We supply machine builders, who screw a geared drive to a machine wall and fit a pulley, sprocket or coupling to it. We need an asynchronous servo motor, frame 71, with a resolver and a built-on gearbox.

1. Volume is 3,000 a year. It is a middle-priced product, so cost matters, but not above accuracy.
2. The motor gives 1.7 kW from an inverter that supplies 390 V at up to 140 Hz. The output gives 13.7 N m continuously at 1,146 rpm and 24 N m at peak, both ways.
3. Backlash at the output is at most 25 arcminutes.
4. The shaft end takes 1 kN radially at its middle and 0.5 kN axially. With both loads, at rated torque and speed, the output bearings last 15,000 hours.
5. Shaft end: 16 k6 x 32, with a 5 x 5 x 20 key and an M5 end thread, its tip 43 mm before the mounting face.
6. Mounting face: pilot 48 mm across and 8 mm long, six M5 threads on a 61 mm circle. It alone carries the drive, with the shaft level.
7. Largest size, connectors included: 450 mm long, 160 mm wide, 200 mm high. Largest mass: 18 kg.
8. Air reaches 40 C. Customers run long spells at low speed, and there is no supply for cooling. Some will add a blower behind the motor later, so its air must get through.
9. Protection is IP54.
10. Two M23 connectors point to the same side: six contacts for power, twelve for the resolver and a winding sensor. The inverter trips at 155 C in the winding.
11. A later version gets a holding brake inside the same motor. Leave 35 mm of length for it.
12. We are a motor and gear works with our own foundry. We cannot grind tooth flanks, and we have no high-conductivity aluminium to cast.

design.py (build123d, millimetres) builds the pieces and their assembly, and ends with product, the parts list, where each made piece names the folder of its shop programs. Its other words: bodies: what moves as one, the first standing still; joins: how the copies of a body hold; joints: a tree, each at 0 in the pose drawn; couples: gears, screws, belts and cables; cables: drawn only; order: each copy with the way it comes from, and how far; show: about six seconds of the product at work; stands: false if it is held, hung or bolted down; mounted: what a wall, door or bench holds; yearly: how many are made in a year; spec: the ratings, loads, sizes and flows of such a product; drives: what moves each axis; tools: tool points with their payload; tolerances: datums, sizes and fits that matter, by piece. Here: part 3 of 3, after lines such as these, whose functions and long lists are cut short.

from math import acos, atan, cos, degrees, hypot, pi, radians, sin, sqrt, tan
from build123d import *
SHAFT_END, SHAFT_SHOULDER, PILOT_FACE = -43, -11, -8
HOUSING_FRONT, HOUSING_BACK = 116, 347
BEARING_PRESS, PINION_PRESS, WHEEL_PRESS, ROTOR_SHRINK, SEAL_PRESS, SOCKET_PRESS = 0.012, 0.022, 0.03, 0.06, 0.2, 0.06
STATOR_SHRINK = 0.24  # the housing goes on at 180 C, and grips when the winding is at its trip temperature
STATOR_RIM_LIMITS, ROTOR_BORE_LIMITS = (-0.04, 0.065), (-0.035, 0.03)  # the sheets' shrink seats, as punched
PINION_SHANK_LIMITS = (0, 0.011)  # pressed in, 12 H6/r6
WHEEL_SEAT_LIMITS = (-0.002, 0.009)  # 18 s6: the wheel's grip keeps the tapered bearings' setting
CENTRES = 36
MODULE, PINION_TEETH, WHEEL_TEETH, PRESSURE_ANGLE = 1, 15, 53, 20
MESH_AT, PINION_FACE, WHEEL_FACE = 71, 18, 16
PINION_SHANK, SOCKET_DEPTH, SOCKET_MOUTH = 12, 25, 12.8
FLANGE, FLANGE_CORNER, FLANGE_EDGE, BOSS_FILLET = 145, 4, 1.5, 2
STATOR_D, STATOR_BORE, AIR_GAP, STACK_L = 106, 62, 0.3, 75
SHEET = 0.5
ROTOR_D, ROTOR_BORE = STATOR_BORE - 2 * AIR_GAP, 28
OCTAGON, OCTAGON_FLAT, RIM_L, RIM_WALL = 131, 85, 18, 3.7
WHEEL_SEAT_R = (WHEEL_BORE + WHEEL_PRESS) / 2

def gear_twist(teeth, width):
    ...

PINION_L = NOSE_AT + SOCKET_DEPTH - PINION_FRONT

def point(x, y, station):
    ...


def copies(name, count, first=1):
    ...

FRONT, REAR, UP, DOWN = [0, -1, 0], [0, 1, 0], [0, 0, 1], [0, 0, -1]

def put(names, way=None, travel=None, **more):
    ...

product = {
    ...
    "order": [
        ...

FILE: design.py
        # The shim is picked so that the bearings have 0 to 0.03 of end play once the wheel is pressed home on its shoulder.
        {"group": "gearbox", "steps": [
            put("Gear case-1"), put("@output", REAR, 120), put("Case circlip-1", REAR, 65), put("Case circlip-2", REAR, 45), put(["Output bearing inner-2", "Output bearing outer-2"], REAR, 45),
            put("Output shim-1", REAR, 30), put("Spacer-1", REAR, 30), put("Wheel key-1", UP, 10), put("Wheel-1", REAR, 25), put("Output shaft circlip-1", REAR, 8),
            put("Output seal-1", FRONT, 45), put(copies("Dowel", 2), REAR, 10), put("Case gasket-1", REAR, 12), put("Adapter-1", REAR, 12), put(copies("Case screw", 6), REAR, 40)]},
        # The power leads are laid and end in their socket, and the sensor's are led out through the rear lead hole, while both ends of the housing are open.
        put("Housing-1"), put("@stator", FRONT, 160), put("Earth screw-1", UP, 20), put("Earth washer-1", DOWN, 8), put("Earth lug-1", DOWN, 8), put("Earth nut-1", DOWN, 8),
        put("Power socket-1", UP, 15), put("@rotor", FRONT, 250), put(copies("Shield screw", 4), FRONT, 25),
        # The loom is drawn out through the lead hole and kept taut as the shield goes home; then it is cut to length and crimped into the feedback socket.
        put("@rear end", REAR, 50), put(copies("Shield screw", 4, 5), REAR, 35), put("Feedback socket-1", UP, 15),
        put("Resolver rotor-1", REAR, 38), put("Resolver nut-1", REAR, 22), put("Resolver stator-1", REAR, 38),
        put(copies("Resolver clamp", 3), REAR, 35), put(copies("Clamp screw", 3), REAR, 42), put("Resolver plug-1", REAR, 38), put("@cover", REAR, 15), put(copies("Cover screw", 4), REAR, 15),
        put("@power receptacle", UP, 15), put("@feedback receptacle", UP, 15), put(copies("Elbow screw", 8), UP, 50),
        put("Nose O-ring-1", FRONT, 45), put("Motor gasket-1", FRONT, 45),
        put("@gearbox", path=[[0, -PINION_FACE, 0], [0, -27, 0]], lead=360 * PINION_FACE / gear_twist(PINION_TEETH, PINION_FACE), at=point(0, 0, MESH_AT)), put(copies("Motor bolt", 4), REAR, 30),
        put("Drain ring-1", DOWN, 5), put("Drain plug-1", DOWN, 12), put("Filler ring-1", UP, 5), put("Filler plug-1", UP, 15),  # 0.1 l of synthetic oil CLP HC 220, up to the output's axis, is not drawn
        put("Rating plate-1", UP, 8), put(copies("Drive rivet", 2), UP, 8), put(["Motor label-1", "Warning label-1"], UP, 8), put("Output key-1", UP, 8),
    ],
    "show": [{"move": {"output": 360}, "seconds": 3, "steady": True}, {"move": {"output": 270}, "seconds": 1.5}, {"move": {"output": 360}, "seconds": 1.5}],
    "tolerances": {
        "Stator sheet": {"features": [{"at": [(STATOR_D + STATOR_SHRINK) / 2, 0, SHEET / 2], "size": list(STATOR_RIM_LIMITS)}]},
        "Rotor sheet": {"features": [{"at": [-ROTOR_BORE / 2, 0, SHEET / 2], "size": list(ROTOR_BORE_LIMITS)}]},
        "Output shaft": {"features": [{"at": [-WHEEL_SEAT_R, 0, MESH_AT], "size": list(WHEEL_SEAT_LIMITS)}]},
        "Pinion": {"features": [{"at": [(PINION_SHANK + PINION_PRESS) / 2, 0, PINION_L - SOCKET_DEPTH / 2], "size": list(PINION_SHANK_LIMITS)}]},
    },
    "stands": False,
    "mounted": ["Gear case-1"],
    "spec": {
        "size": [FLANGE, HOUSING_BACK + RIM_L - SHAFT_END, None],
        "grams": 15000,
        "volts": 390, "watts": 1700, "ip": 54,
        "mates": [["Gear case-1", "PCD 61"], ["Output shaft-1", "M5"]],
        # With both shaft loads, rated torque and full speed, each output bearing lasts over 20,000 hours (C 24 kN, P 2.7 kN).
        "loads": [{"on": "Output shaft-1", "newtons": 1000, "way": DOWN, "at": point(0, -CENTRES, (SHAFT_END + SHAFT_SHOULDER) / 2)},
                  {"on": "Output shaft-1", "newtons": 500, "way": REAR, "at": point(0, -CENTRES, SHAFT_END)}, {"joint": "output", "newton_metres": 24}],
    },
}
